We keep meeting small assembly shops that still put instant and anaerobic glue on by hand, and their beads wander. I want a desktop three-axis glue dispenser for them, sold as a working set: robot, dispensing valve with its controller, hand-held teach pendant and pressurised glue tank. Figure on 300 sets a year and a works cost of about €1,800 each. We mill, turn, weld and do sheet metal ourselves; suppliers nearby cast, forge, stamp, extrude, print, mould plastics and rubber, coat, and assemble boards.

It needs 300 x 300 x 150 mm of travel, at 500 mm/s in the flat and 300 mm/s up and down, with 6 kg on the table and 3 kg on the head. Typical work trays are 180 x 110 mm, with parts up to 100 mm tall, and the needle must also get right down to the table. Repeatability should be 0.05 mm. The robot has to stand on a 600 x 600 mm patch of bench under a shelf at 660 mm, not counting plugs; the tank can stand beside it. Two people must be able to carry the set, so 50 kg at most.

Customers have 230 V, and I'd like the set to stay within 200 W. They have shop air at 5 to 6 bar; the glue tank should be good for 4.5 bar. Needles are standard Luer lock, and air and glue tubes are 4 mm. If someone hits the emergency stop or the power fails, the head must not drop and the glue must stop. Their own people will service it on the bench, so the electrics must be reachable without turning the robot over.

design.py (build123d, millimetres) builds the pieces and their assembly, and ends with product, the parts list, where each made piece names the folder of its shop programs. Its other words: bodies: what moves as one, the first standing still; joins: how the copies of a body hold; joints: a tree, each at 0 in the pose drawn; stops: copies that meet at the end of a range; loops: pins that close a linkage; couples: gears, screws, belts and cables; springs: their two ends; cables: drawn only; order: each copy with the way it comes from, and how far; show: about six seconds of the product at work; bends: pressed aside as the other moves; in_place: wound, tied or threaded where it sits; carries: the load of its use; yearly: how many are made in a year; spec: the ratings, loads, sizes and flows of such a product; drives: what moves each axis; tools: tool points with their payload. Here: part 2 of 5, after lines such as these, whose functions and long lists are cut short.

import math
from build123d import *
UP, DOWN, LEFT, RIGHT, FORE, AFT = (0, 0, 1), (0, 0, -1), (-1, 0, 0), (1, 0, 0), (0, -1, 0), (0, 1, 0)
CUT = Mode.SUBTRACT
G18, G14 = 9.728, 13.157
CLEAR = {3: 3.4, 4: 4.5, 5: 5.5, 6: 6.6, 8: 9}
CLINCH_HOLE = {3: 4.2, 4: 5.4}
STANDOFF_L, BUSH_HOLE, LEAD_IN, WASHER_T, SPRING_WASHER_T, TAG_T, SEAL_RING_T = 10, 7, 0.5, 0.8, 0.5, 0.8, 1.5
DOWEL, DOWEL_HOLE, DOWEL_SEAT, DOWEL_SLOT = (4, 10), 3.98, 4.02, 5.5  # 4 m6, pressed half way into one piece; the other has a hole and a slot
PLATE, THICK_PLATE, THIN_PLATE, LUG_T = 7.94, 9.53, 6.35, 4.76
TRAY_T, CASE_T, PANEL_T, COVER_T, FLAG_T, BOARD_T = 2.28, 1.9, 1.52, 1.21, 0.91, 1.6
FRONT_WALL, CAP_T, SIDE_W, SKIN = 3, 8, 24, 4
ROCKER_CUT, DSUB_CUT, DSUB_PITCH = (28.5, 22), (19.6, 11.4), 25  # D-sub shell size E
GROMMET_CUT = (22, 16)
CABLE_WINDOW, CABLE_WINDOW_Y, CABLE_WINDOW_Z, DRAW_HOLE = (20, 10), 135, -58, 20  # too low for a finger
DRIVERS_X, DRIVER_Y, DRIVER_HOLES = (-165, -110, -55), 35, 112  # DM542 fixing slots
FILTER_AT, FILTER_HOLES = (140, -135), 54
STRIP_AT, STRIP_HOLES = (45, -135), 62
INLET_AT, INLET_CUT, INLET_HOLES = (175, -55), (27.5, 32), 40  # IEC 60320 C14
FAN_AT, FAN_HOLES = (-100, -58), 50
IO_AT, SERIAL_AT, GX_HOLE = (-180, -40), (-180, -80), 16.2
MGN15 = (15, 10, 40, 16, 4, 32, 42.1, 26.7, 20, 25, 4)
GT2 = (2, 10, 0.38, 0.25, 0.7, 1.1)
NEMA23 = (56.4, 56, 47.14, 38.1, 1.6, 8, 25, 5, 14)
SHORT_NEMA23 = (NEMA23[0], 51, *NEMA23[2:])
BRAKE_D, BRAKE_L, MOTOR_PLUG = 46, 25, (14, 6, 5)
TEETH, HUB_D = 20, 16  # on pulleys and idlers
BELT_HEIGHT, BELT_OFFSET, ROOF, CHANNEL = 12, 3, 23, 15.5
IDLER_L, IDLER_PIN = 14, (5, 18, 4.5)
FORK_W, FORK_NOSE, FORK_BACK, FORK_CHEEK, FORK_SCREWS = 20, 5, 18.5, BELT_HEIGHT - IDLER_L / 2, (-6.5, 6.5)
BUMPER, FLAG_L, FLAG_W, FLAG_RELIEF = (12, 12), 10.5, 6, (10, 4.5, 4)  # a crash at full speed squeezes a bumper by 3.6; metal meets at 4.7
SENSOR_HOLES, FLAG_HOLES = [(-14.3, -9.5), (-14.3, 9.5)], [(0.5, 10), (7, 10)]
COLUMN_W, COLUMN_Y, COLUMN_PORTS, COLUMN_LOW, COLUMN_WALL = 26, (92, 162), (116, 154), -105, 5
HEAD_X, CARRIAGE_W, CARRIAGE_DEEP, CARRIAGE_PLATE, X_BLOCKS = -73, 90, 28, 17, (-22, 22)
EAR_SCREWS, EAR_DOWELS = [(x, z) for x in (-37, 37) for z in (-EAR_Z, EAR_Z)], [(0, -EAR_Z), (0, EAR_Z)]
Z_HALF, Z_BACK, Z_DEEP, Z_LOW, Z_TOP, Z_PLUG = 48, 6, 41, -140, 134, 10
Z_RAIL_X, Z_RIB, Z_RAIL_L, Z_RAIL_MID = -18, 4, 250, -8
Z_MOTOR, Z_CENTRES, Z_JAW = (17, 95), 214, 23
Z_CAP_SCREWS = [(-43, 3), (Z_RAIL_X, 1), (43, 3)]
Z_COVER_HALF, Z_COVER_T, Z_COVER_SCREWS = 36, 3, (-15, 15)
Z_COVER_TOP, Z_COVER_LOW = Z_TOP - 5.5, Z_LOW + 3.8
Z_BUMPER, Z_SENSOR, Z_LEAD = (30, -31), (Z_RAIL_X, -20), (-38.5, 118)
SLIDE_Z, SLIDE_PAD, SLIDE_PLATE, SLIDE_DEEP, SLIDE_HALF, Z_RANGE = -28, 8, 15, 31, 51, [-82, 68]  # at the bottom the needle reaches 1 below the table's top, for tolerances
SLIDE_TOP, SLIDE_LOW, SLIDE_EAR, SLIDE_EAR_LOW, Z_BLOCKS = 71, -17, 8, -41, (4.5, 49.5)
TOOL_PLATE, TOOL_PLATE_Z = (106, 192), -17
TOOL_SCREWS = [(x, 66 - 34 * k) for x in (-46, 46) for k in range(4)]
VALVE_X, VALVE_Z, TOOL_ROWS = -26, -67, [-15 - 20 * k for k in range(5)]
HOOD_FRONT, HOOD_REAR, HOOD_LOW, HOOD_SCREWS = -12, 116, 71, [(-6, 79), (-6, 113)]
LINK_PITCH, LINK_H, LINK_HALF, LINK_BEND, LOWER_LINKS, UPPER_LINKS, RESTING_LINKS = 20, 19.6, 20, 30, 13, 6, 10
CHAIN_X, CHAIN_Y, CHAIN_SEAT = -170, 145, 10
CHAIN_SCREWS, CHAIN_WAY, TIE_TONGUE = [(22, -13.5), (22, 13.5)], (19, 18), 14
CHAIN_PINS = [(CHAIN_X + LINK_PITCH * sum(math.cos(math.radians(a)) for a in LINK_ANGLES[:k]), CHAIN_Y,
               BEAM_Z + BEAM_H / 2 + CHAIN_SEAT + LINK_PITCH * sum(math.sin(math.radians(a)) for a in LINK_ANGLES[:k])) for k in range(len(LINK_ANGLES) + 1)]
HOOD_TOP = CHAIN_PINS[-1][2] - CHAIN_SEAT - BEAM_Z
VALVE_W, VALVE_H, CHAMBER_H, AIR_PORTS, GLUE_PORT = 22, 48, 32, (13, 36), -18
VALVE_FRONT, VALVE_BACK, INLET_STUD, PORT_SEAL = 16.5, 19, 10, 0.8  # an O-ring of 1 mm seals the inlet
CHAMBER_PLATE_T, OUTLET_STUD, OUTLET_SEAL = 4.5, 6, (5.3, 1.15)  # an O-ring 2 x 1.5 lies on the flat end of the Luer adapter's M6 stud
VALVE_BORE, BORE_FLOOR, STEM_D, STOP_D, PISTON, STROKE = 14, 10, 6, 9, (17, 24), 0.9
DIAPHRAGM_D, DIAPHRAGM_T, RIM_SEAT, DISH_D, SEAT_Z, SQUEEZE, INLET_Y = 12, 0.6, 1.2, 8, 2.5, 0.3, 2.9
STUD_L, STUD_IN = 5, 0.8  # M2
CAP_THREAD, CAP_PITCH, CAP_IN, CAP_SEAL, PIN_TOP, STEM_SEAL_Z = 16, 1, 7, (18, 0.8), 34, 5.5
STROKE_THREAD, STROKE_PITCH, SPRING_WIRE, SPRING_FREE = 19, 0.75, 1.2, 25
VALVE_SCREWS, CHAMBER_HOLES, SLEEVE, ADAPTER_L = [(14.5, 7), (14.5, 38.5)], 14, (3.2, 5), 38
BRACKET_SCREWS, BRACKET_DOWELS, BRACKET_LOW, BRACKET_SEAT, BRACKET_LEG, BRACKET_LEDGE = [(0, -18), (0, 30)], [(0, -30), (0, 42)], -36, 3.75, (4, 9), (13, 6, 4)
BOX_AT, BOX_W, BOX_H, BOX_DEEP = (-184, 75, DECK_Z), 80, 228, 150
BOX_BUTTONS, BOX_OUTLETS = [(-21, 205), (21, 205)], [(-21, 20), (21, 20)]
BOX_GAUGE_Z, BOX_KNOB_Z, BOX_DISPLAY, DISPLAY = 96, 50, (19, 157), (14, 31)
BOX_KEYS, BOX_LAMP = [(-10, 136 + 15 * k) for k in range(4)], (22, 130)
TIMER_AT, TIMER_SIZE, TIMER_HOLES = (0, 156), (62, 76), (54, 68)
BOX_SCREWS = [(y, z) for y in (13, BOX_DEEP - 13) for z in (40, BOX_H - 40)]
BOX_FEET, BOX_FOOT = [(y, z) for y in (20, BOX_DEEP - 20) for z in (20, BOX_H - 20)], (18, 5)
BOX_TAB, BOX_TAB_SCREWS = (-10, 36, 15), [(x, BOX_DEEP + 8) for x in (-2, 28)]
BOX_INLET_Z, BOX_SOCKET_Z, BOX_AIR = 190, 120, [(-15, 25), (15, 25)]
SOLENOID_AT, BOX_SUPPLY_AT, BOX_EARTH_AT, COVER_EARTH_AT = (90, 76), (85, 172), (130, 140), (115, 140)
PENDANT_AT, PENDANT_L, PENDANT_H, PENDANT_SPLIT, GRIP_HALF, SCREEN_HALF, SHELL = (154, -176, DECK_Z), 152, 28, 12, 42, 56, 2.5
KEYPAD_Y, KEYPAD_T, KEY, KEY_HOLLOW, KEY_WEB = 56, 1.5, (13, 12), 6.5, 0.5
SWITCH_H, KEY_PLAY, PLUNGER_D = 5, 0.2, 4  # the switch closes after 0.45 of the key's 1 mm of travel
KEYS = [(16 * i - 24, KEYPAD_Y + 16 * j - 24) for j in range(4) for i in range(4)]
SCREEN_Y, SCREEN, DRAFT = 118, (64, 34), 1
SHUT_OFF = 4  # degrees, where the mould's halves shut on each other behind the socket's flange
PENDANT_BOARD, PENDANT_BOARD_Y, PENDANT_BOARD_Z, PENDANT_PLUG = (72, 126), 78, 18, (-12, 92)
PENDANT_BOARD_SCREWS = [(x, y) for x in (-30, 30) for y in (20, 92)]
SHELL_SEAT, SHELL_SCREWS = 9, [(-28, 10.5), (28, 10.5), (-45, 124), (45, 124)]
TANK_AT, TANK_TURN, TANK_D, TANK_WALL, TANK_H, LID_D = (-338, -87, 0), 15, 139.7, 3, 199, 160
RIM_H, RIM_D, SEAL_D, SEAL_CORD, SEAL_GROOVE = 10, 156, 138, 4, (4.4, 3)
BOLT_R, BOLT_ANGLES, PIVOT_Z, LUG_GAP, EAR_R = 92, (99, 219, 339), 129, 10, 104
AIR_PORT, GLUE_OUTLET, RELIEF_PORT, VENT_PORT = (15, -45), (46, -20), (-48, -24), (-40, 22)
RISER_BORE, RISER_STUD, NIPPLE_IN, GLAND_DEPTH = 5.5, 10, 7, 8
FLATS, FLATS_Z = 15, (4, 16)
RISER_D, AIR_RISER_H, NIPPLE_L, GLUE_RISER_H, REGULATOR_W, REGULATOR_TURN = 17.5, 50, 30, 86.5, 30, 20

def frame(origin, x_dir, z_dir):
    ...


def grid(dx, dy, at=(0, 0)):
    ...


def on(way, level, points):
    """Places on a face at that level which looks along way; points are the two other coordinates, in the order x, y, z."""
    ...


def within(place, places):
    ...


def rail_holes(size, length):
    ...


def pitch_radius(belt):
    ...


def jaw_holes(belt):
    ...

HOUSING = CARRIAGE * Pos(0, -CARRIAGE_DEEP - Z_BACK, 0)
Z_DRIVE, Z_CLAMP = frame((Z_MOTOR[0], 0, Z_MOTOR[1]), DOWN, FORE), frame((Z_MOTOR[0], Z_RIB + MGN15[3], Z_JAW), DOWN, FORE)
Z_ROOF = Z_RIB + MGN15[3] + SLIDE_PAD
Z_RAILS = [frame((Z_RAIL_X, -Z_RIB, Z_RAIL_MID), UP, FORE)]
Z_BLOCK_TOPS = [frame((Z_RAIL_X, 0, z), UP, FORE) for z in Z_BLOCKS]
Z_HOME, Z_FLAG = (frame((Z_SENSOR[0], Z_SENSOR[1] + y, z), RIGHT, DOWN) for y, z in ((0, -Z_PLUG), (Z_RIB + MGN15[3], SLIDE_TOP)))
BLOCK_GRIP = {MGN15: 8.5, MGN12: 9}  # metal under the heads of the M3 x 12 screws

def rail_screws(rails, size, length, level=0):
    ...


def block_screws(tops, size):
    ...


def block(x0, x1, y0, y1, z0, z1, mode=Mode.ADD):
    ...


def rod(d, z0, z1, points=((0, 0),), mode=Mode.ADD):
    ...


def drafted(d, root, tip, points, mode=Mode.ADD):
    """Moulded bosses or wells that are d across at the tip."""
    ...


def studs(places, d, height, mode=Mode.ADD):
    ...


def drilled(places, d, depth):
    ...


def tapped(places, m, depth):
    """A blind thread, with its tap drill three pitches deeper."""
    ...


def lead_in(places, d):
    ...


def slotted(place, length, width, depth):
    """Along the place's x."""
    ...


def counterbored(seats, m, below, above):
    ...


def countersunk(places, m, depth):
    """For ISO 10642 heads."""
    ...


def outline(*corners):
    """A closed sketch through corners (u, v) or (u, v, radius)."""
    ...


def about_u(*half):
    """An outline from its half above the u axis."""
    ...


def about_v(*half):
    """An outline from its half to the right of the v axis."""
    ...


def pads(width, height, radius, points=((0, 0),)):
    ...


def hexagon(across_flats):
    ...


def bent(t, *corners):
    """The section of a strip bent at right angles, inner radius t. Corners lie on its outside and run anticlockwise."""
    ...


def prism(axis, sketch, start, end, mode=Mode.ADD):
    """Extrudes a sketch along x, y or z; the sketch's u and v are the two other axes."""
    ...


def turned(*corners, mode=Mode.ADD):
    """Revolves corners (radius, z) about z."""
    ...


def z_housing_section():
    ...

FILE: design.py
def make_z_housing():
    with BuildPart() as housing:
        prism("z", z_housing_section(), Z_LOW, Z_TOP)
        drilled(rail_screws(Z_RAILS, MGN15, Z_RAIL_L), 3, Z_RIB + Z_BACK)
        drilled([Z_DRIVE], NEMA23[3] + 0.1, Z_BACK)  # NEMA 23 face
        lead_in(within(Z_DRIVE, on(DOWN, -Z_BACK, [(0, 0)])), NEMA23[3] + 0.1)
        drilled(within(Z_DRIVE, on(UP, 0, grid(NEMA23[2], NEMA23[2]))), 4, Z_BACK)
        drilled(on(FORE, 0, EAR_SCREWS), CLEAR[4], Z_BACK)
        hole, slot = on(AFT, Z_BACK, EAR_DOWELS)
        drilled([hole], DOWEL_SEAT, Z_BACK)
        lead_in([hole], DOWEL_SEAT)
        slotted(slot * Rot(0, 0, 90), DOWEL_SLOT, DOWEL_SEAT, Z_BACK)
        drilled(on(FORE, 0, [Z_LEAD]), BUSH_HOLE, Z_BACK)
        drilled(on(LEFT, -Z_HALF, HOOD_SCREWS) + on(RIGHT, Z_HALF, HOOD_SCREWS), 3, SKIN)
        tapped(on(UP, Z_TOP, Z_CAP_SCREWS) + on(DOWN, Z_LOW, Z_CAP_SCREWS), 3, 9)
    return housing.part


def make_z_cap(end):
    """end: 1 on top, with the home sensor; -1 below, with the belt's tension screws. z = 0 lies on the housing's end."""
    cover = Z_COVER_T - Z_DEEP
    with BuildPart() as cap:
        prism("z", pads(2 * Z_HALF, Z_DEEP + Z_BACK, 1.5, [(0, (Z_BACK - Z_DEEP) / 2)]), 0, end * CAP_T)
        drilled(on((0, 0, end), end * CAP_T, Z_CAP_SCREWS), CLEAR[3], CAP_T)
        if end > 0:
            block(-Z_COVER_HALF, Z_COVER_HALF, cover, -Z_RIB - 2.5, -Z_PLUG, 0)
            tapped(on(FORE, cover, [(x, Z_COVER_TOP - Z_TOP) for x in Z_COVER_SCREWS]), 3, 6)
            tapped(within(Z_HOME, on(UP, 0, SENSOR_HOLES)), 3, 6)
            slotted(Z_HOME, *FLAG_RELIEF)
            tapped(on(DOWN, -Z_PLUG, [Z_BUMPER]), 4, 8)
        else:
            block(-21, 21, cover, cover + 7, 0, 7.5)
            drilled(on(FORE, cover, [(x, Z_COVER_LOW - Z_LOW) for x in Z_COVER_SCREWS]), 3, 7)
            drilled(on(UP, 0, [(-Z_BUMPER[0], Z_BUMPER[1])]), 4, CAP_T)
            counterbored(on(DOWN, -4, [(Z_MOTOR[0] + x, -BELT_HEIGHT) for x in FORK_SCREWS]), 3, 4, CAP_T)
            drilled(on(UP, 0, [(Z_MOTOR[0], -BELT_HEIGHT)]), 3, CAP_T)
    return cap.part


def z_cover_section():
    return about_v((Z_COVER_HALF, 0), (Z_COVER_HALF, -1.8), (Z_COVER_HALF - 10, -Z_COVER_T), (7, -Z_COVER_T), (6, 0.6 - Z_COVER_T))


Z_COVER_HOLES = [(x, z) for x in Z_COVER_SCREWS for z in (Z_COVER_LOW, Z_COVER_TOP)]


def make_z_cover():
    with BuildPart() as cover:
        prism("z", z_cover_section(), Z_LOW + 0.3, Z_TOP - 0.3)
        drilled(on(FORE, -Z_COVER_T, Z_COVER_HOLES), CLEAR[3], Z_COVER_T)
    return cover.part


def z_slide_section():
    inner, outer, half = Z_COVER_HALF + 1, Z_HALF - SKIN - 1, MGN15[5] / 2
    side = [(outer, -SLIDE_PAD), (outer, SLIDE_EAR - SLIDE_DEEP), (SLIDE_HALF, SLIDE_EAR - SLIDE_DEEP), (SLIDE_HALF, -SLIDE_DEEP), (inner, -SLIDE_DEEP), (inner, -SLIDE_PLATE)]
    return outline(*side, *[(-x, y) for x, y in side[::-1]], (Z_RAIL_X - half, -SLIDE_PAD), (Z_RAIL_X - half, 0), (Z_RAIL_X + half, 0), (Z_RAIL_X + half, -SLIDE_PAD))


def make_z_slide():
    with BuildPart() as slide:
        prism("z", z_slide_section(), SLIDE_EAR_LOW, SLIDE_TOP)
        block(-SLIDE_HALF, SLIDE_HALF, SLIDE_EAR - SLIDE_DEEP, 0, SLIDE_EAR_LOW, SLIDE_LOW, CUT)  # only the ears pass the bottom cap
        counterbored(block_screws(Z_BLOCK_TOPS, MGN15), 3, BLOCK_GRIP[MGN15], 8)
        countersunk(within(Z_CLAMP, on(UP, Z_ROOF + SLIDE_PLATE - SLIDE_PAD, jaw_holes(GT2))), 3, SLIDE_PLATE - SLIDE_PAD)
        drilled(on(FORE, -SLIDE_DEEP, TOOL_SCREWS), 4, SLIDE_EAR)
        tapped(within(Z_FLAG, on(DOWN, 0, FLAG_HOLES)), 3, 6)
    return slide.part


def make_tool_plate():
    with BuildPart() as plate:
        prism("y", pads(*TOOL_PLATE, 5, [(0, TOOL_PLATE_Z)]), -PLATE, 0)
        counterbored(on(FORE, -3.5, TOOL_SCREWS), 4, 3.5, PLATE)
        drilled(on(FORE, -PLATE, [(0, z) for z in TOOL_ROWS] + [(30, -82)]), 4, PLATE)
        for points, d in ((BRACKET_SCREWS, 4), (BRACKET_DOWELS, DOWEL_HOLE)):
            drilled(within(Pos(VALVE_X, 0, VALVE_Z), on(FORE, -PLATE, points)), d, PLATE)
    return plate.part


HOOD_CHAIN_END = (CHAIN_PINS[-1][0] - HEAD_X, CHAIN_Y - HOUSING.position.Y)
HOOD_NUTS = [(HOOD_CHAIN_END[0] - x, HOOD_CHAIN_END[1] + y) for x, y in CHAIN_SCREWS]


def make_motor_hood():
    half, relief = Z_HALF + PANEL_T, 2.5 * PANEL_T
    with BuildPart() as hood:
        prism("y", bent(PANEL_T, (half, HOOD_LOW), (half, HOOD_TOP), (-half, HOOD_TOP), (-half, HOOD_LOW)), HOOD_FRONT, HOOD_REAR - relief)
        prism("x", bent(PANEL_T, (HOOD_REAR, HOOD_LOW), (HOOD_REAR, HOOD_TOP), (Z_BACK + 1, HOOD_TOP)), relief - half, half - relief)
        block(-half, half, HOOD_FRONT, Z_BACK + 0.5, HOOD_TOP - 5, HOOD_TOP, CUT)
        drilled(on(LEFT, -half, HOOD_SCREWS) + on(RIGHT, half, HOOD_SCREWS), CLEAR[3], PANEL_T)
        drilled(on(UP, HOOD_TOP, HOOD_NUTS), CLINCH_HOLE[3], PANEL_T)
        drilled(on(UP, HOOD_TOP, [(HOOD_CHAIN_END[0] - CHAIN_WAY[0], HOOD_CHAIN_END[1])]), CHAIN_WAY[1], PANEL_T)
    return hood.part


# Valve


def make_valve_bracket():
    """The valve stands on the ledge, lies against the back and is screwed to the leg."""
    half, (leg, reach), (wide, deep, thick) = VALVE_W / 2, BRACKET_LEG, BRACKET_LEDGE
    with BuildPart() as bracket:
        block(-half, half + leg, 0, THIN_PLATE, BRACKET_LOW, VALVE_H)
        block(half, half + leg, -reach, 0, BRACKET_LOW, VALVE_H)
        block(-half, wide - half, -deep, 0, -thick, 0)
        drilled(on(RIGHT, half + leg, [(y - VALVE_BACK, z) for y, z in VALVE_SCREWS]), CLEAR[4], leg)
        counterbored(on(FORE, THIN_PLATE - BRACKET_SEAT, BRACKET_SCREWS), 4, BRACKET_SEAT, THIN_PLATE)
        hole, slot = on(AFT, THIN_PLATE, BRACKET_DOWELS)
        drilled([hole], DOWEL_SEAT, THIN_PLATE)
        slotted(slot * Rot(0, 0, 90), DOWEL_SLOT, DOWEL_SEAT, THIN_PLATE)
    return bracket.part


def valve_plan(back=VALVE_W / 2):
    return pads(VALVE_W, VALVE_FRONT + back, 1.5, [(0, (back - VALVE_FRONT) / 2)])


def make_valve_body():
    with BuildPart() as body:
        prism("z", valve_plan(VALVE_BACK), 0, VALVE_H)
        rod(VALVE_BORE, BORE_FLOOR, VALVE_H, mode=CUT)
        rod(CAP_THREAD - CAP_PITCH, AIR_PORTS[1] - 4, VALVE_H, mode=CUT)  # lets the piston's seal pass the upper port
        lead_in(on(UP, AIR_PORTS[1] - 4, [(0, 0)]), VALVE_BORE)
        rod(CAP_THREAD, VALVE_H - CAP_IN - 1.5, VALVE_H, mode=CUT)  # M16 x 1
        rod(CAP_SEAL[0], VALVE_H - CAP_SEAL[1], VALVE_H, mode=CUT)  # the cap's O-ring, 20% squeeze
        rod(STEM_D, 0, BORE_FLOOR, mode=CUT)
        turned((0, BORE_FLOOR), (STEM_D / 2 + LEAD_IN, BORE_FLOOR), (0, BORE_FLOOR - (STEM_D / 2 + LEAD_IN) / math.tan(math.radians(30))), mode=CUT)  # leads the stem's seal in
        rod(DISH_D, 0, 3.2, mode=CUT)  # room for the diaphragm to lift
        drilled(on(LEFT, -VALVE_W / 2, [(0, 2.2)]), 1.5, 8)  # vents that room, and weeps if the diaphragm tears
        tapped(on(FORE, -VALVE_FRONT, [(0, z) for z in AIR_PORTS]), 5, 6)
        drilled(on(FORE, -VALVE_FRONT, [(0, z) for z in AIR_PORTS]), 4.2, VALVE_FRONT - 5)
        tapped(on(RIGHT, VALVE_W / 2, VALVE_SCREWS), 4, 7)
        tapped(on(DOWN, 0, grid(CHAMBER_HOLES, CHAMBER_HOLES)), 3, 9.5)
    return body.part


def make_valve_piston():
    stem, land, (low, top) = STEM_D / 2 - 0.03, VALVE_BORE / 2 - 0.04, PISTON
    middle = (low + top) / 2
    with BuildPart() as piston:  # its collar lands on the cylinder's floor, so the seat takes only the diaphragm's squeeze
        turned((0, 0), (stem - 0.5, 0), (stem, 0.5), (stem, BORE_FLOOR), (STOP_D / 2, BORE_FLOOR), (STOP_D / 2, low), (land - 0.3, low), (land, low + 0.3), (land, top), (3, top), (3, PIN_TOP), (0, PIN_TOP))
        for floor, z, wide in ((4.25, STEM_SEAL_Z, 1.3), (11.35, middle, 2)):  # O-ring grooves, 12% squeeze
            turned((floor / 2, z - wide / 2), (VALVE_BORE, z - wide / 2), (VALVE_BORE, z + wide / 2), (floor / 2, z + wide / 2), mode=CUT)
        tapped(on(DOWN, 0, [(0, 0)]), 2, STUD_L)
    return piston.part


def make_valve_cap():
    r = CAP_THREAD / 2
    with BuildPart() as cap:
        turned((3, -CAP_IN), (r - 0.7, -CAP_IN), (r, 0.7 - CAP_IN), (r, -2), (r - 0.8, -2), (r - 0.8, 0), (10.25, 0), (10.25, 1.5), (3, 1.5))
        drilled(on(UP, 1.5, grid(10.6, 0)), 2, 3)  # for a pin spanner
    return cap.part


def make_stroke_screw():
    with BuildPart() as screw:  # M6 x 0.75; the head's knurl is rolled but not drawn
        turned((0, 0), (2.4, 0), (3, 0.6), (3, STROKE_THREAD), (2.4, STROKE_THREAD), (2.4, 21), (5.5, 21), (6, 21.5), (6, 29.5), (5.5, 30), (0, 30))
    return screw.part


def make_valve_spring():
    with BuildPart() as spring:  # five active coils, drawn as the tube that they fill
        rod(11, 0, VALVE_H - CAP_IN - PISTON[1])
        rod(11 - 2 * SPRING_WIRE, 0, VALVE_H, mode=CUT)
    return spring.part


def make_diaphragm():
    rim, nose, web = -RIM_SEAT - SQUEEZE, -SEAT_Z - SQUEEZE, -DIAPHRAGM_T
    with BuildPart() as diaphragm:  # rim and nose are drawn unsqueezed; the glue does not stick to silicone
        turned((0, 0), (DIAPHRAGM_D / 2 - 0.1, 0), (DIAPHRAGM_D / 2 - 0.3, rim), (DISH_D / 2 + 0.2, rim), (DISH_D / 2, web), (2.4, web), (1.8, nose), (0, nose))
        add(make_diaphragm_stud(), mode=CUT)
    return diaphragm.part


def make_fluid_chamber():
    inlet, outlet = on(FORE, -VALVE_FRONT, [(0, GLUE_PORT)]), on(DOWN, -CHAMBER_H, [(0, 0)])
    with BuildPart() as chamber:
        prism("z", valve_plan(), -CHAMBER_H, 0)
        rod(DIAPHRAGM_D, -RIM_SEAT, 0, mode=CUT)
        rod(DISH_D, -SEAT_Z, 0, mode=CUT)  # its flat floor is the seat
        rod(1.5, -12, 0, mode=CUT)
        rod(2.2, -CHAMBER_H, -12, mode=CUT)
        drilled(outlet, CLEAR[6], OUTLET_STUD - CHAMBER_PLATE_T + 0.25)
        drilled(outlet, OUTLET_SEAL[0], OUTLET_STUD - CHAMBER_PLATE_T + OUTLET_SEAL[1])
        rod(1.8, GLUE_PORT, 0, [(0, -INLET_Y)], CUT)
        drilled(inlet, 7.5, PORT_SEAL)
        tapped(inlet, 5, INLET_STUD + 0.2)
        drilled(inlet, 2.2, VALVE_FRONT - INLET_Y)
        drilled(on(UP, 0, grid(CHAMBER_HOLES, CHAMBER_HOLES)), SLEEVE[1] + 0.1, CHAMBER_H)
    return chamber.part


def make_chamber_sleeve():
    with BuildPart() as sleeve:  # takes the screw's load off the PTFE
        rod(SLEEVE[1], -CHAMBER_H, 0)
        rod(SLEEVE[0], -CHAMBER_H, 0, mode=CUT)
    return sleeve.part


def make_chamber_plate():
    with BuildPart() as plate:  # stands on the sleeves and carries the Luer adapter; its thickness sets the outlet seal's squeeze
        prism("z", valve_plan(), -CHAMBER_PLATE_T, 0)
        rod(6, -CHAMBER_PLATE_T, 0, mode=CUT)
        drilled(on(UP, 0, grid(CHAMBER_HOLES, CHAMBER_HOLES)), CLEAR[3], CHAMBER_PLATE_T)
    return plate.part


# Valve controller

SOLENOID_HOLES = [(SOLENOID_AT[0] + 9, SOLENOID_AT[1] + z) for z in (-8, 8)]


def make_controller_chassis():
    left, right = -BOX_W / 2, BOX_W / 2 - CASE_T
    with BuildPart() as chassis:
        prism("z", bent(CASE_T, (right, BOX_DEEP - 20), (right, BOX_DEEP), (left, BOX_DEEP), (left, 0), (right, 0), (right, 20)), CASE_T + 0.2, BOX_H - CASE_T - 0.2)
        for z in (0, BOX_H - 4.2):  # clears the cover's bends
            block(right - 5, right, 0, BOX_DEEP, z, z + 4.2, CUT)
        for points, d in ((BOX_BUTTONS, 16.2), (BOX_OUTLETS, 12.2), ([(0, BOX_GAUGE_Z)], 40.3), ([(0, BOX_KNOB_Z)], 28.3), (BOX_KEYS, 4.5), ([BOX_LAMP], 3.2),
                          (grid(*TIMER_HOLES, TIMER_AT), CLINCH_HOLE[3])):
            drilled(on(FORE, 0, points), d, CASE_T)
        prism("y", pads(DISPLAY[0] + 0.6, DISPLAY[1] + 0.6, 0.5, [BOX_DISPLAY]), 0, CASE_T, CUT)
        prism("y", pads(*INLET_CUT, 2, [(0, BOX_INLET_Z)]), BOX_DEEP - CASE_T, BOX_DEEP, CUT)
        for points, d in ((grid(INLET_HOLES, 0, (0, BOX_INLET_Z)), CLEAR[3]), ([(0, BOX_SOCKET_Z)], GX_HOLE), (BOX_AIR, 12.2)):
            drilled(on(AFT, BOX_DEEP, points), d, CASE_T)
        drilled(on(LEFT, left, SOLENOID_HOLES + grid(39, 0, BOX_SUPPLY_AT)), CLEAR[3], CASE_T)
        drilled(on(LEFT, left, [BOX_EARTH_AT]), CLEAR[4], CASE_T)
        drilled(on(RIGHT, right, BOX_SCREWS), CLINCH_HOLE[3], CASE_T)
    return chassis.part


def make_controller_cover():
    half = BOX_W / 2
    with BuildPart() as cover:
        prism("y", bent(CASE_T, (-half, 0), (half, 0), (half, BOX_H), (-half, BOX_H)), 0, BOX_DEEP)
        drilled(on(RIGHT, half, BOX_SCREWS), CLEAR[3], CASE_T)
        drilled(on(RIGHT, half, [COVER_EARTH_AT]), CLEAR[4], CASE_T)
        block(*BOX_TAB[:2], BOX_DEEP, BOX_DEEP + BOX_TAB[2], 0, CASE_T)  # screwed to the deck
        drilled(on(UP, CASE_T, BOX_TAB_SCREWS), CLEAR[4], CASE_T)
    return cover.part


def make_timer_board():
    with BuildPart() as board:
        prism("z", pads(*TIMER_SIZE, 0), 0, BOARD_T)
        drilled(on(UP, BOARD_T, grid(*TIMER_HOLES)), 3.2, BOARD_T)
    return board.part


# Teach pendant


def pendant_body(inset):
    """The pendant's outside, or with an inset the room in it."""
    grip, screen = GRIP_HALF - inset, SCREEN_HALF - inset
    with BuildPart() as body:
        plan = Pos(0, 0, PENDANT_SPLIT) * about_v((grip, inset, 11 - inset), (grip, 56, 34 + inset), (screen, 84, 30 - inset), (screen, PENDANT_L - inset, 18 - inset))
        extrude(plan, amount=PENDANT_H - PENDANT_SPLIT - inset, taper=DRAFT)
        extrude(-plan.face(), amount=PENDANT_SPLIT - inset, taper=DRAFT)
        levels = body.edges().group_by(Axis.Z)
        fillet(levels[0] + levels[-1], 7 - inset)
    return body.part


def socket_cutout():
    half, high = (size / 2 for size in DSUB_CUT)
    lean = high * math.tan(math.radians(SHUT_OFF))
    with BuildPart() as cutout:  # D-sub shell size E; its flanks and its outer end lean away from the parting
        prism("y", Pos(0, PENDANT_SPLIT) * about_v((half - lean / 2, -high, 2), (half + lean / 2, 0), (half - lean / 2, high, 2)), -1, 4)
        studs(on(AFT, -1, grid(DSUB_PITCH, 0, (0, PENDANT_SPLIT))), 3.2, 5)
        prism("x", Pos(0, PENDANT_SPLIT) * outline((-0.5, 0), (lean - 0.5, -high), (4, -high), (4, high), (lean - 0.5, high)), -DSUB_PITCH, DSUB_PITCH, Mode.INTERSECT)
    return cutout.part


def pendant_half(away):
    """One shell, with its half of the socket's cut-out; away is the level of the other shell's face."""
    add(pendant_body(0))
    add(pendant_body(SHELL), mode=CUT)
    block(-60, 60, -1, PENDANT_L + 1, PENDANT_SPLIT, away, CUT)
    add(socket_cutout(), mode=CUT)


def make_pendant_bottom():
    with BuildPart() as shell:
        pendant_half(PENDANT_H)
        drafted(9.4, 1.5, PENDANT_SPLIT, SHELL_SCREWS)
        drafted(3.5, 1.5, PENDANT_BOARD_Z, [(0, KEYPAD_Y), (-26, 134), (26, 134)])  # posts under the board
        rod(3.4, 0, PENDANT_SPLIT, SHELL_SCREWS, CUT)
        drafted(6.2, 0, SHELL_SEAT, SHELL_SCREWS, CUT)
    return shell.part


def make_pendant_top():
    board_top, roof = PENDANT_BOARD_Z + BOARD_T, PENDANT_H - 1.5
    with BuildPart() as shell:
        pendant_half(0)
        drafted(6.5, roof, PENDANT_SPLIT, SHELL_SCREWS)
        drafted(5, roof, board_top, PENDANT_BOARD_SCREWS)
        extrude(Pos(0, KEYPAD_Y, roof) * Rot(180, 0, 0) * pads(1.6, 60, 0, grid(67, 0)), amount=roof - board_top - KEYPAD_T, taper=DRAFT)  # ribs that hold the keypad down
        drafted(2.1, PENDANT_SPLIT, PENDANT_SPLIT + 13.3, SHELL_SCREWS, CUT)
        rod(1.7, board_top, board_top + 5.7, PENDANT_BOARD_SCREWS, CUT)
        prism("z", pads(KEY[0] + 0.8, KEY[1] + 0.8, 2.4, KEYS), PENDANT_H - SHELL, PENDANT_H, CUT)
        prism("z", pads(*SCREEN, 1, [(0, SCREEN_Y)]), PENDANT_H - SHELL, PENDANT_H, CUT)
        prism("z", pads(68, 120, 3, [(0, 80)]), PENDANT_H - 0.6, PENDANT_H, CUT)  # sunk field round keys and screen
    return shell.part


def make_keypad():
    with BuildPart() as keypad:
        prism("z", pads(70, 64, 3, [(0, KEYPAD_Y)]), 0, KEYPAD_T)
        extrude(Pos(0, 0, KEYPAD_T) * pads(*KEY, 2, KEYS), amount=PENDANT_H + 0.6 - PENDANT_BOARD_Z - BOARD_T - KEYPAD_T, taper=2)
        extrude(pads(KEY[0] - 2.4, KEY[1] - 2.4, 1, KEYS), amount=KEY_HOLLOW, taper=2, mode=CUT)  # over the board's switches
        extrude(pads(KEY[0] + 2.2, KEY[1] + 2.2, 3, KEYS), amount=KEYPAD_T - KEY_WEB, taper=2, mode=CUT)  # leaves a web on which each key sinks
        drafted(PLUNGER_D, KEY_HOLLOW, SWITCH_H + KEY_PLAY, KEYS)
    return keypad.part


def make_pendant_board():
    with BuildPart() as board:
        prism("z", pads(*PENDANT_BOARD, 0, [(0, PENDANT_BOARD_Y)]), 0, BOARD_T)
        drilled(on(UP, BOARD_T, PENDANT_BOARD_SCREWS), 2.7, BOARD_T)
    return board.part


# Pressure tank


def make_tank_shell():
    with BuildPart() as shell:
        rod(TANK_D, 0, TANK_H - RIM_H + 4)
        rod(TANK_D - 2 * TANK_WALL, 0, TANK_H, mode=CUT)
    return shell.part


def make_tank_bottom():
    with BuildPart() as bottom:
        rod(TANK_D - 2 * TANK_WALL - 0.4, 0, LUG_T)
    return bottom.part


def make_tank_rim():
    bore, socket, (wide, deep) = TANK_D / 2 - TANK_WALL, TANK_D / 2 + 0.25, SEAL_GROOVE
    with BuildPart() as rim:
        turned((bore, 0), (bore, 4 - RIM_H), (socket, 4 - RIM_H), (socket, -RIM_H), (RIM_D / 2, -RIM_H), (RIM_D / 2, 0))
        rod(SEAL_D + wide, -deep, 0, mode=CUT)  # the pressure pushes the seal against this recess's wall
    return rim.part


def make_tank_lug():
    root = math.sqrt((TANK_D / 2) ** 2 - (LUG_GAP / 2) ** 2) - BOLT_R
    with BuildPart() as lug:
        prism("y", outline((root, 16), (root, -20), (2, -18, 10), (12, -2, 8), (12, 16, 4)), -LUG_T / 2, LUG_T / 2)
        drilled(on(AFT, LUG_T / 2, [(0, 0)]), 8.4, LUG_T)
    return lug.part


def make_tank_lid():
    with BuildPart() as lid:
        with BuildSketch() as plan:
            Circle(LID_D / 2)
            with PolarLocations(EAR_R - 20, len(BOLT_ANGLES), BOLT_ANGLES[0]):
                RectangleRounded(40, 30, 5)
            fillet([v for v in plan.vertices() if abs(math.hypot(v.X, v.Y) - LID_D / 2) < 0.01 and abs(v.Y) > 0.01], 6)
            with PolarLocations(BOLT_R + 10, len(BOLT_ANGLES), BOLT_ANGLES[0]):
                SlotCenterToCenter(20, CLEAR[8], mode=CUT)
        extrude(amount=-PLATE)
        drilled(on(UP, 0, [AIR_PORT, GLUE_OUTLET, RELIEF_PORT, VENT_PORT]), G14, PLATE)
    return lid.part


def make_riser(height):
    """A G1/4 stud below, a G1/8 socket on top."""
    with BuildPart() as riser:
        turned((RISER_BORE / 2, -RISER_STUD), (G14 / 2 - 1, -RISER_STUD), (G14 / 2, 1 - RISER_STUD), (G14 / 2, -3), (5.5, -3), (5.5, 0), (RISER_D / 2, 0), (RISER_D / 2, height), (RISER_BORE / 2, height))
        tapped(on(UP, height, [(0, 0)]), G18, GLAND_DEPTH)
        for s in (-1, 1):
            block(s * FLATS / 2, s * RISER_D, -RISER_D, RISER_D, *FLATS_Z, CUT)
    return riser.part


# Standard parts


def make_screw(head, m, length):
    """head: "cap" ISO 4762, "button" ISO 7380, "sunk" ISO 10642 or "pan" for plastics."""
    r, tip = m / 2, [(0, -length), (0.38 * m, -length), (m / 2, 0.12 * m - length)]
    with BuildPart() as screw:
        if head == "cap":
            rim, top, key = {3: 2.75, 4: 3.5, 5: 4.25, 6: 5}[m], m, {3: 2.5, 4: 3, 5: 4, 6: 5}[m]
            turned(*tip, (r, 0), (rim, 0), (rim, 0.9 * m), (rim - 0.1 * m, top), (0, top))
        elif head == "sunk":
            top, key = 0, {3: 2, 4: 2.5}[m]
            turned(*tip, (r, -0.62 * m), (1.12 * m, 0), (0, 0))
        elif head == "pan":
            top, key = 0.83 * m, 0.6 * m
            turned((0, -length), (0.1 * m, -length), (r, 0.8 * m - length), (r, 0), (0.95 * m, 0), (0.95 * m, 0.48 * m), (0.62 * m, top), (0, top))
        else:
            rim, top, key = min(0.95 * m, 5.25), 0.55 * m, {3: 2, 4: 2.5, 5: 3, 6: 4}[m]
            turned(*tip, (r, 0), (rim, 0), (rim, 0.1 * m), (0.65 * rim, top, 0.45 * m), (0, top))
        prism("z", hexagon(key), top - 0.4 * m, top, CUT)
    return screw.part


def make_nut(m, across_flats, height):
    with BuildPart() as nut:
        prism("z", hexagon(across_flats), 0, height)
        rod(m, 0, height, mode=CUT)
    return nut.part


def make_ring(bore, outer, height):
    with BuildPart() as ring:
        rod(outer, 0, height)
        rod(bore, 0, height, mode=CUT)
    return ring.part


def make_dowel(d, length):
    with BuildPart() as pin:
        rod(d, 0, length)
        chamfer(pin.edges().filter_by(GeomType.CIRCLE), 0.3)
    return pin.part


def make_shoulder_screw():
    d, length, thread = IDLER_PIN
    with BuildPart() as screw:
        turned((0, -thread), (1.6, -thread), (2, 0.4 - thread), (2, 0), (d / 2 - 0.01, 0), (d / 2 - 0.01, length), (4.5, length), (4.5, length + 4, 0.4), (0, length + 4))
        prism("z", hexagon(3), length + 2, length + 4, CUT)
    return screw.part


def make_diaphragm_stud():
    with BuildPart() as stud:
        rod(2, -STUD_IN, STUD_L - STUD_IN)
        rod(3, -STUD_IN - 0.6, -STUD_IN)
    return stud.part


def make_o_ring(middle, cord):
    with BuildPart() as ring:
        Torus(middle / 2, cord / 2)
    return ring.part


def make_clinch_nut(m, d, height):
    with BuildPart() as nut:
        turned((m / 2, -0.9), (CLINCH_HOLE[m] / 2, -0.9), (CLINCH_HOLE[m] / 2, 0), (d / 2, 0), (d / 2, height), (m / 2, height))
    return nut.part


def make_cable_bush(hole, length, tongue=0):
    r = hole / 2
    with BuildPart() as bush:
        turned((r - 1, -length), (r - 0.4, -length), (r, 0.4 - length), (r, 0), (r + 0.8, 0), (r + 0.8, 1), (r - 1, 1, 0.8))
        if tongue:
            prism("x", about_v((4.5, 0), (4.5, tongue - 2), (6, tongue - 2), (6, tongue)), 0.5 - r, 3 - r)
    return bush.part


def make_cable_tie():
    """Round a chain bush's tongue and the three leads."""
    with BuildPart() as tie:
        prism("z", pads(10.5, 15, 3, [(-4.25, 0)]), TIE_TONGUE - 5.6, TIE_TONGUE - 2)
        block(-13, -9, -2.5, 2.5, TIE_TONGUE - 6.2, TIE_TONGUE - 1.4)
        prism("z", pads(8.5, 13, 2, [(-4.25, 0)]), 0, TIE_TONGUE, CUT)
    return tie.part


def make_blanking_plug():
    r, catch = DRAW_HOLE / 2, -COLUMN_WALL - 0.05
    with BuildPart() as plug:
        turned((0, 0), (r - 1, 0), (r - 1, catch - 2), (r - 0.4, catch - 2), (r + 0.35, catch), (r - 0.1, catch), (r - 0.1, 0), (r + 1.5, 0), (r + 1.5, 1, 0.8), (0, 1))
        for size in ((8, 3 * r), (3 * r, 8)):  # leaves four catches
            prism("z", pads(*size, 0), catch - 2, 0, CUT)
    return plug.part


def make_window_grommet(wall):
    with BuildPart() as grommet:
        prism("x", pads(*GROMMET_CUT, 3.5), 0.2, wall)
        prism("x", pads(GROMMET_CUT[0] + 5, GROMMET_CUT[1] + 5, 6), wall, wall + 1.5)
        prism("x", pads(*CABLE_WINDOW, 2.5), 0, wall + 1.5, CUT)
    return grommet.part


def make_rubber_stud(d, height, m, stud):
    """A foot or bumper; the stud points to -z."""
    with BuildPart() as foot:
        turned((0, -stud), (m / 2, -stud), (m / 2, 0), (d / 2, 0), (0.45 * d, height, d / 12), (0, height))
    return foot.part


def make_stick_on_foot():
    d, height = BOX_FOOT
    with BuildPart() as foot:
        turned((0, 0), (d / 2, 0), (0.45 * d, height, 1), (0, height))
    return foot.part


def rail_section(size, play=0):
    half, h = size[0] / 2 + play, size[1]
    return about_v((half, -play), (half, 0.45 * h), (half - 1.1, 0.58 * h), (half - 1.1, 0.68 * h), (half, 0.8 * h), (half, h + play))


def make_rail(size, length):
    with BuildPart() as rail:
        prism("x", rail_section(size), -length / 2, length / 2)
        with Locations(*on(UP, size[1], rail_holes(size, length))):
            CounterBoreHole(1.75, 3, 4.5)
    return rail.part


def make_rail_block(size):
    """z = 0 is its top."""
    height, gap, width, length, steel, along, across, deep = size[3:]
    with BuildPart() as piece:
        block(-steel / 2, steel / 2, -width / 2, width / 2, gap - height, 0)
        block(-length / 2, length / 2, 0.5 - width / 2, width / 2 - 0.5, gap - height, -0.6)
        prism("x", Pos(0, -height) * rail_section(size, 0.05), -length / 2, length / 2, CUT)
        drilled(on(UP, 0, grid(along, across)), 3, deep)
    return piece.part


def motor_section(motor, notched):
    with BuildSketch() as section:
        Rectangle(motor[0], motor[0])
        chamfer(section.vertices(), 4)
        if notched:
            add(pads(19.2, 19.2, 4.8, grid(motor[2] + 9.6, motor[2] + 9.6)), mode=CUT)
    return section.sketch


def motor_socket(motor):
    return frame((0, -motor[0] / 2, motor[8] / 2 - motor[1]), RIGHT, FORE)

def make_motor_plug(tight=0):
    wide, thick, deep = MOTOR_PLUG
    with BuildPart() as plug:
        prism("z", pads(wide + tight, thick + tight, 0), -deep, deep)
        prism("z", pads(1.2, 1.6, 0, grid(wide - 4, 0, (0, thick / 2))), -deep, deep)  # keys
    return plug.part


def make_lead_coupling():
    with BuildPart() as coupling:  # plug and socket, drawn latched as one
        prism("x", pads(10, 7, 1), -12, 2)
        prism("x", pads(8, 5, 0.5), 2, 12)
        block(-3, 9, -1.5, 1.5, 2.5, 5)
    return coupling.part


def make_motor_caps(motor):
    _, length, holes, pilot, boss, shaft, _, front, rear = motor
    with BuildPart() as caps:
        prism("z", motor_section(motor, False), -front, 0)
        prism("z", motor_section(motor, True), -length, rear - length)
        rod(pilot, 0, boss)
        rod(shaft + 0.1, -length, boss, mode=CUT)
        drilled(on(UP, 0, grid(holes, holes)), 5.1, front)
        add(motor_socket(motor) * make_motor_plug(), mode=CUT)
    return caps.part


def make_motor_stator(motor):
    with BuildPart() as stator:
        prism("z", motor_section(motor, True), motor[8] - motor[1], -motor[7])
        rod(0.6 * motor[0], -motor[1], 0, mode=CUT)
    return stator.part


def make_motor_rotor(motor):
    side, length, _, _, _, shaft, out, front, rear = motor
    with BuildPart() as rotor:
        rod(shaft, 1 - length, out)
        rod(0.6 * side - 0.5, rear - length + 0.2, -front - 0.2)
        block(shaft / 2 - 0.5, shaft, -shaft, shaft, 5, out, CUT)
        if motor is SHORT_NEMA23:  # the brake's disc, on the rear shaft
            rod(shaft, -length - 6, 0)
            rod(32, -length - 6, -length - 3)
    return rotor.part


def make_brake():
    with BuildPart() as brake:
        rod(BRAKE_D, -BRAKE_L, 0)
        rod(33, -6.2, -2.8, mode=CUT)
        rod(10, -BRAKE_L, 0, mode=CUT)
    return brake.part


def pulley_hub(belt):
    """Where the hub ends, from the middle of the belt."""
    return -belt[1] / 2 - 9.2


def set_screw_seats(belt):
    """On the hub: one over the shaft's flat, one at right angles to it."""
    return on(RIGHT, HUB_D / 2, [(0, pulley_hub(belt) + 4)]) + on(AFT, HUB_D / 2, [(0, pulley_hub(belt) + 4)])


def make_pulley(belt, bore, hub=True):
    """Without a hub it is an idler's wheel, with its bearings' outer rings."""
    pitch, width, _, land, depth, tooth = belt
    tip, face = pitch_radius(belt) - land, width / 2 + 0.7
    with BuildPart() as pulley:
        with BuildSketch():
            Circle(tip)
            with PolarLocations(tip, TEETH):
                SlotOverall(2 * depth + 0.3, tooth + 0.1, mode=CUT)
        extrude(amount=face, both=True)
        for s in (-1, 1):
            rod(2 * tip + 4.6, s * face, s * (face + 1))
        if hub:
            rod(HUB_D, pulley_hub(belt), -face)
            drilled(set_screw_seats(belt), 3, 5)
        rod(bore, pulley_hub(belt), face + 1, mode=CUT)
    return pulley.part


def make_set_screw(length):
    with BuildPart() as screw:
        rod(3, -length, 0)
        prism("z", hexagon(1.5), -2, 0, CUT)
    return screw.part


def make_belt(belt, centres):
    """Round a pulley at the origin and an idler on +x."""
    pitch, width, back, land, depth, tooth = belt
    r = pitch_radius(belt)
    half = centres + math.pi * r

    def point(s, out):
        side, s = (1, s % half) if s % (2 * half) < half else (-1, s % half)
        angle = max(s - centres, 0) / r
        return side * (min(s, centres) - centres / 2 + (r + out) * math.sin(angle)), side * (r + out) * math.cos(angle)

    flank = [(-tooth / 2, -land), (-tooth / 4, -land - depth), (tooth / 4, -land - depth), (tooth / 2, -land)]
    with BuildPart() as loop:  # a cut length whose ends meet in the jaws, drawn closed
        with BuildSketch(Plane((centres / 2, 0, -width / 2))):
            SlotCenterToCenter(centres, 2 * (r + back))
            Polygon(*[point(k * pitch + s, out) for k in range(round(2 * half / pitch)) for s, out in flank][::-1], align=None, mode=CUT)
        extrude(amount=width, clean=False)
    return loop.part


def make_home_sensor():
    """The origin lies under the light beam."""
    with BuildPart() as sensor:
        block(-17.5, 2.5, -6.5, 6.5, 0, 6.4)
        prism("z", pads(6.4, 25.4, 2, [(SENSOR_HOLES[0][0], 0)]), 0, 3)
        block(-6.5, 2.5, -2.5, 2.5, 0, 6.4, CUT)
        drilled(on(UP, 3, SENSOR_HOLES), 3.2, 3)
    return sensor.part


def chain_cheeks(x, reach, pinned):
    """A pair of cheeks round the pivot at x: the inner ones with pins, or the outer ones with eyes."""
    inner, outer = (LINK_HALF - 4.4, LINK_HALF - 2.2) if pinned else (LINK_HALF - 2, LINK_HALF)
    for s in (-1, 1):
        pivot = on((0, s, 0), s * inner, [(x, 0)])
        studs(pivot, LINK_H, outer - inner)
        block(x, x + reach, s * inner, s * outer, -LINK_H / 2, LINK_H / 2)
        studs(pivot, *((6, 4.2) if pinned else (6.2, 2, CUT)))


def make_chain_link():
    middle = LINK_PITCH / 2
    with BuildPart() as link:
        chain_cheeks(0, middle + 0.1, False)
        chain_cheeks(LINK_PITCH, -middle - 0.1, True)
        for s in (-1, 1):
            prism("y", about_u((middle - 0.1, 1), (middle - 2, 8), (middle - 2, LINK_H / 2), (middle + 2, LINK_H / 2), (middle + 2, 8), (middle + 0.1, 1)), s * (LINK_HALF - 5), s * LINK_HALF)
            block(middle - 6, middle + 6, 5 - LINK_HALF, LINK_HALF - 5, s * 7.5, s * LINK_H / 2)
    return link.part


def make_chain_end(pinned):
    with BuildPart() as end:
        chain_cheeks(0, -12, pinned)
        block(-30, -11, -LINK_HALF, LINK_HALF, -CHAIN_SEAT, 3)
        block(-30, -11, 3 - LINK_HALF, LINK_HALF - 3, 3 - CHAIN_SEAT, 3, CUT)
        rod(CHAIN_WAY[1] - 2, -CHAIN_SEAT, 0, [(-CHAIN_WAY[0] + 1, 0)], CUT)
        drilled(on(UP, 3 - CHAIN_SEAT, [(-x, y) for x, y in CHAIN_SCREWS]), CLEAR[3], 3)
    return end.part


# Electrical units


def make_supply(length, width, height, holes, m, ways):
    """Enclosed supply; the terminals look to -y."""
    pitch = (width - 14) / ways
    with BuildPart() as supply:
        block(-width / 2, width / 2, -length / 2, length / 2, 0, height)
        block(-width / 2, width / 2, -length / 2, 15 - length / 2, 6, height, CUT)
        block(6 - width / 2, width / 2 - 6, 2 - length / 2, 15 - length / 2, 6, 18)
        rod(5.5, 18, 20, [((k - (ways - 1) / 2) * pitch, 8 - length / 2) for k in range(ways)])
        prism("z", pads(width - 20, 3, 0, [(0, y) for y in range(25 - int(length / 2), int(length / 2) - 8, 9)]), height - 1, height, CUT)
        drilled(on(DOWN, 0, holes), m, 4)
    return supply.part


def make_stepper_driver():
    with BuildPart() as driver:
        block(-17, 17, -59, 59, 0, 3)
        block(-17, 17, -49, 49, 3, 64)
        prism("x", pads(4, 56, 0, [(8 * k, 36) for k in range(-5, 6)]), -17, -10, CUT)
        prism("z", pads(12, 34, 0, grid(0, 56)), 64, 75.5)  # plugs: signals in front, supply and motor behind
        prism("z", pads(CLEAR[4], CLEAR[4] + 6, CLEAR[4] / 2, grid(0, DRIVER_HOLES + 6)), 0, 3, CUT)
    return driver.part


def make_mains_filter():
    with BuildPart() as piece:
        prism("z", pads(FILTER_HOLES + 10, 14, 4), 0, 3)
        prism("z", pads(42, 36, 3), 0, 28)
        drilled(on(UP, 3, grid(FILTER_HOLES, 0)), CLEAR[4], 3)
    return piece.part


def make_filter_terminals():
    with BuildPart() as terminals:  # two tabs in their insulating shrouds
        block(-16, 16, 18, 20, 9, 19)
        prism("y", pads(9, 5, 1, grid(20, 0, (0, 14))), 20, 26)
    return terminals.part


def make_terminal_strip():
    with BuildPart() as strip:
        prism("z", pads(STRIP_HOLES + 10, 22, 2), 0, 3)
        block(-25, 25, -11, 11, 3, 18)
        prism("z", pads(6.5, 22, 0, [(8 * k - 20, 0) for k in range(6)]), 14, 18, CUT)
        rod(5.5, 14, 16, [(8 * k - 20, y) for k in range(6) for y in (-6, 6)])
        drilled(on(UP, 3, grid(STRIP_HOLES, 0)), CLEAR[4], 3)
    return strip.part


def make_earth_tag():
    with BuildPart() as tag:
        rod(8, 0, TAG_T)
        block(0, 10, -2, 2, 0, TAG_T)
        block(8, 16, -2.2, 2.2, 0, 4.4)
        rod(4.3, 0, TAG_T, mode=CUT)
    return tag.part


def make_mains_inlet():
    with BuildPart() as inlet:
        prism("z", about_v((15.5, -18, 2), (25, -4, 4), (25, 4, 4), (15.5, 18, 2)), 0, 3)
        prism("z", pads(INLET_CUT[0] - 0.4, INLET_CUT[1] - 0.4, 2), -24, 0)
        prism("z", about_v((12.2, -3), (12.2, 8), (7, 13.2)), -14, 3, CUT)
        prism("z", pads(2, 4, 0, [(-7, 3), (0, 7), (7, 3)]), -32, -1)
        prism("z", pads(22, 8, 1, [(0, -10.2)]), 2, 3, CUT)  # fuse drawer
        countersunk(on(UP, 3, grid(INLET_HOLES, 0)), 3, 3)
    return inlet.part


def make_fan_frame():
    with BuildPart() as piece:
        prism("z", pads(60, 60, 4), 0, 15)
        rod(57, 0, 15, mode=CUT)
        rod(29, 0, 2.4)
        for size in ((58, 3), (3, 58)):
            prism("z", pads(*size, 0), 0, 2.4)
        rod(3, 0, 12)
        drilled(on(UP, 15, grid(FAN_HOLES, FAN_HOLES)), 4.3, 15)
    return piece.part


def make_fan_rotor():
    with BuildPart() as rotor:
        rod(29, 2.6, 14)
        with PolarLocations(20, 7):
            with Locations(Location((0, 0, 8.5), (40, 0, 0))):
                Box(14, 13, 1)
        rod(3.05, 0, 12.1, mode=CUT)
    return rotor.part


def make_round_socket():
    """GX16; the flange seats on the panel's back at z = 0."""
    with BuildPart() as socket:
        turned((0, -10), (5, -10), (5, -7.5), (8, -7.5), (8, -2.5), (9.5, -2.5), (9.5, 0), (8, 0), (8, 11.5), (6.6, 11.5), (6.6, 3), (0, 3))
    return socket.part


def make_round_plug():
    with BuildPart() as plug:
        turned((0, 3), (6.5, 3), (6.5, 11.5), (8, 11.5), (8, 6), (9.2, 6), (9.2, 15), (7.5, 15), (7.5, 30), (5, 36), (0, 36))
    return plug.part


def d_shell(play=0):
    return about_v((7.4 + play, -4 - play, 2), (8.5 + play, 4 + play, 2))


def make_dsub_socket():
    with BuildPart() as socket:
        prism("z", pads(31, 12.5, 1), 0, 1)
        prism("z", d_shell(), 1, 7)
        prism("z", pads(DSUB_CUT[0] - 0.6, DSUB_CUT[1] - 0.6, 2), -9, 0)
        drilled(on(UP, 1, grid(DSUB_PITCH, 0)), 3.1, 1)
    return socket.part


def make_jack_screw():
    with BuildPart() as screw:
        prism("z", hexagon(4.75), 0, 5)
        rod(3, -7, 0)
        rod(3, 1, 5, mode=CUT)
    return screw.part


def make_dsub_plug():
    with BuildPart() as plug:
        prism("y", about_v((17, 6), (17, 20, 2), (9, 22, 2), (7, 36, 2)), -7.5, 7.5)
        turned((0, 36), (5.5, 36), (4, 46), (0, 46))
        prism("z", d_shell(0.1), 6, 7.2, CUT)
        rod(3, 3, 6, grid(DSUB_PITCH, 0))
        rod(6, 19, 36, grid(DSUB_PITCH, 0))  # thumb screws
    return plug.part


def make_button_body(barrel, bezel):
    r = barrel / 2
    with BuildPart() as body:
        turned((0, -30), (r - 1, -30), (r - 1, -16), (r, -16), (r, 0), (bezel / 2, 0), (bezel / 2, 1), (bezel / 2 - 1, 2), (r - 2, 2), (r - 2, -5), (0, -5))
        prism("z", pads(0.6, 2.8, 0, grid(9, 0)), -37, -30)
    return body.part


def make_button_cap(barrel, rise):
    with BuildPart() as cap:
        turned((0, -2.5), (barrel / 2 - 2.05, -2.5), (barrel / 2 - 2.05, rise, 0.8), (0, rise))
    return cap.part


def make_stop_body():
    with BuildPart() as body:
        turned((0, -20), (10, -20), (10, -13), (11, -13), (11, 0), (19, 0), (19, 1.5), (13, 2.5), (12, 8), (7, 8), (7, -6), (0, -6))
    return body.part


def make_stop_head():
    with BuildPart() as head:
        turned((0, -1), (6.95, -1), (6.95, 12), (15, 12, 1), (15, 21, 4), (0, 23))
    return head.part


def make_stop_contacts():
    with BuildPart() as contacts:
        block(-19, 19, -12, 12, -47, -15)
        rod(20, -20, -15, mode=CUT)
    return contacts.part


def make_rocker_housing():
    with BuildPart() as housing:
        prism("z", pads(31, 25, 1), 0, 2.2)
        prism("z", pads(ROCKER_CUT[0] - 0.2, ROCKER_CUT[1] - 0.2, 1.7), -17, 0)
        prism("y", about_v((14, -10), (ROCKER_CUT[0] / 2 + 0.5, -FRONT_WALL - 0.05)), -4, 4)  # catches
        block(-11.2, 11.2, -8.6, 8.6, -6, 2.2, CUT)
        prism("z", pads(0.8, 6.3, 0, grid(10, 11, (5, 0))), -26, -17)
    return housing.part


def make_rocker():
    with BuildPart() as rocker:
        prism("y", outline((-10, -2), (10, -2), (10.5, 3), (0, 4), (-10, 6)), -8.55, 8.55)
    return rocker.part


def make_time_display():
    with BuildPart() as display:
        prism("z", pads(*DISPLAY, 0), 0, STANDOFF_L)
    return display.part


def make_set_key():
    with BuildPart() as key:
        prism("z", pads(6, 6, 0), 0, 3.6)
        rod(3.5, 3.6, 12)
    return key.part


def make_screen():
    with BuildPart() as screen:
        prism("z", pads(SCREEN[0] + 6, SCREEN[1] + 8, 0), 0, 5.6)
        prism("z", pads(SCREEN[0] - 1, SCREEN[1] - 1, 1), 5.6, 7.4)
    return screen.part


# Air and glue fittings


def make_push_fitting(thread, across_flats, stud, bore=2.5):
    """For 4 mm tube."""
    with BuildPart() as fitting:
        turned((0, -stud), (thread / 2, -stud), (thread / 2, 0), (4.5, 0), (4.5, 14.5), (3.2, 14.5), (3.2, 15.5), (4.7, 15.5), (4.7, 16.7), (0, 16.7))
        prism("z", hexagon(across_flats), 0, 4)
        rod(bore, -stud, 4, mode=CUT)
        rod(4.1, 4, 17, mode=CUT)
    return fitting.part


def make_elbow(thread, stud, mouths=(0,)):
    """The tube leaves along +x, 11 above the seat."""
    with BuildPart() as elbow:
        rod(thread, -stud, 0)
        prism("z", hexagon(12), 0, 3.5)
        rod(10, 0, 11)
        studs(on(RIGHT, -7, [(0, 11)]), 13, 17)
        studs(on(RIGHT, 10, [(y, 11) for y in mouths]), 15, 12)
        rod(2.5, -stud, 11, mode=CUT)
        studs(on(RIGHT, -2, [(0, 11)]), 4.1, 15, CUT)
        block(12, 14, mouths[0] - 1, mouths[-1] + 1, 10, 12, CUT)
        studs(on(RIGHT, 12, [(y, 11) for y in mouths]), 4.1, 11, CUT)
    return elbow.part


def make_bulkhead():
    with BuildPart() as union:
        turned((2.05, -20), (5, -20), (5, -12), (6, -12), (6, 0), (5, 0), (5, 9), (2.05, 9))
        prism("z", hexagon(14), 0, 4)
        rod(4.1, 0, 4, mode=CUT)
    return union.part


def make_regulator_body():
    """Inlet on +y and three outlets, all G1/8; the neck is M28 x 1.5."""
    half = REGULATOR_W / 2
    with BuildPart() as body:
        prism("z", pads(REGULATOR_W, REGULATOR_W, 4), -14, 8)
        rod(28, 8, 16)
        rod(12, 16, 24)
        ports = on(FORE, -half, [(0, 0)]) + on(AFT, half, [(0, 0)]) + on(RIGHT, half, [(0, 0)]) + on(LEFT, -half, [(0, 0)])
        drilled(ports, G18, 8.5)
        drilled(ports, 4, half + 1)
    return body.part


def make_port_plug():
    with BuildPart() as plug:
        rod(G18, -7, 0)
        prism("z", hexagon(5), -4, 0, CUT)
    return plug.part


def make_fluted(bore, deep, d, height, flutes):
    """The regulator's knob and its ring nut."""
    with BuildPart() as knob:
        turned((0, 0), (d / 2, 0), (d / 2, height, 1.5), (0, height))
        with PolarLocations(d / 2 + 0.8, flutes):
            Cylinder(1.7, 2 * height, mode=CUT)
        rod(bore, 0, deep, mode=CUT)
    return knob.part


def make_gauge_case():
    """40 mm, back entry G1/8; z = 0 lies behind the bezel."""
    with BuildPart() as case:
        turned((1.5, -32), (G18 / 2, -32), (G18 / 2, -24), (7, -24), (7, -18), (20, -18, 2), (20, 0), (22, 0), (22, 4, 1.5), (19, 4), (19, 0.5), (0, 0.5), (0, -20), (1.5, -20))
    return case.part


def make_gauge_dial():
    with BuildPart() as dial:
        rod(38, 0.5, 1.5)
        rod(2, 1.5, 3)
        with Locations((0, 0, 1.5)):
            with PolarLocations(15.5, 11, -45, 270, endpoint=True):
                Box(4, 0.7, 0.6, mode=CUT)
    return dial.part


def make_gauge_pointer():
    with BuildPart() as pointer:
        prism("z", about_u((-6, 1.4), (15, 0.4)), 2, 2.5)
        rod(5, 1.5, 3)
        rod(2, 1.5, 3, mode=CUT)
    return pointer.part


def make_gauge_clamp():
    with BuildPart() as clamp:
        prism("y", bent(1, (-22, -CASE_T), (-22, -25), (22, -25), (22, -CASE_T)), -8, 8)
        rod(10, -25, -24, mode=CUT)
    return clamp.part


def make_gauge_adapter():
    with BuildPart() as adapter:
        prism("z", hexagon(14), -11, 0)
        rod(9, -22, -11)
        rod(G18, -8.5, 0, mode=CUT)
        rod(4.1, -22, 0, mode=CUT)
    return adapter.part
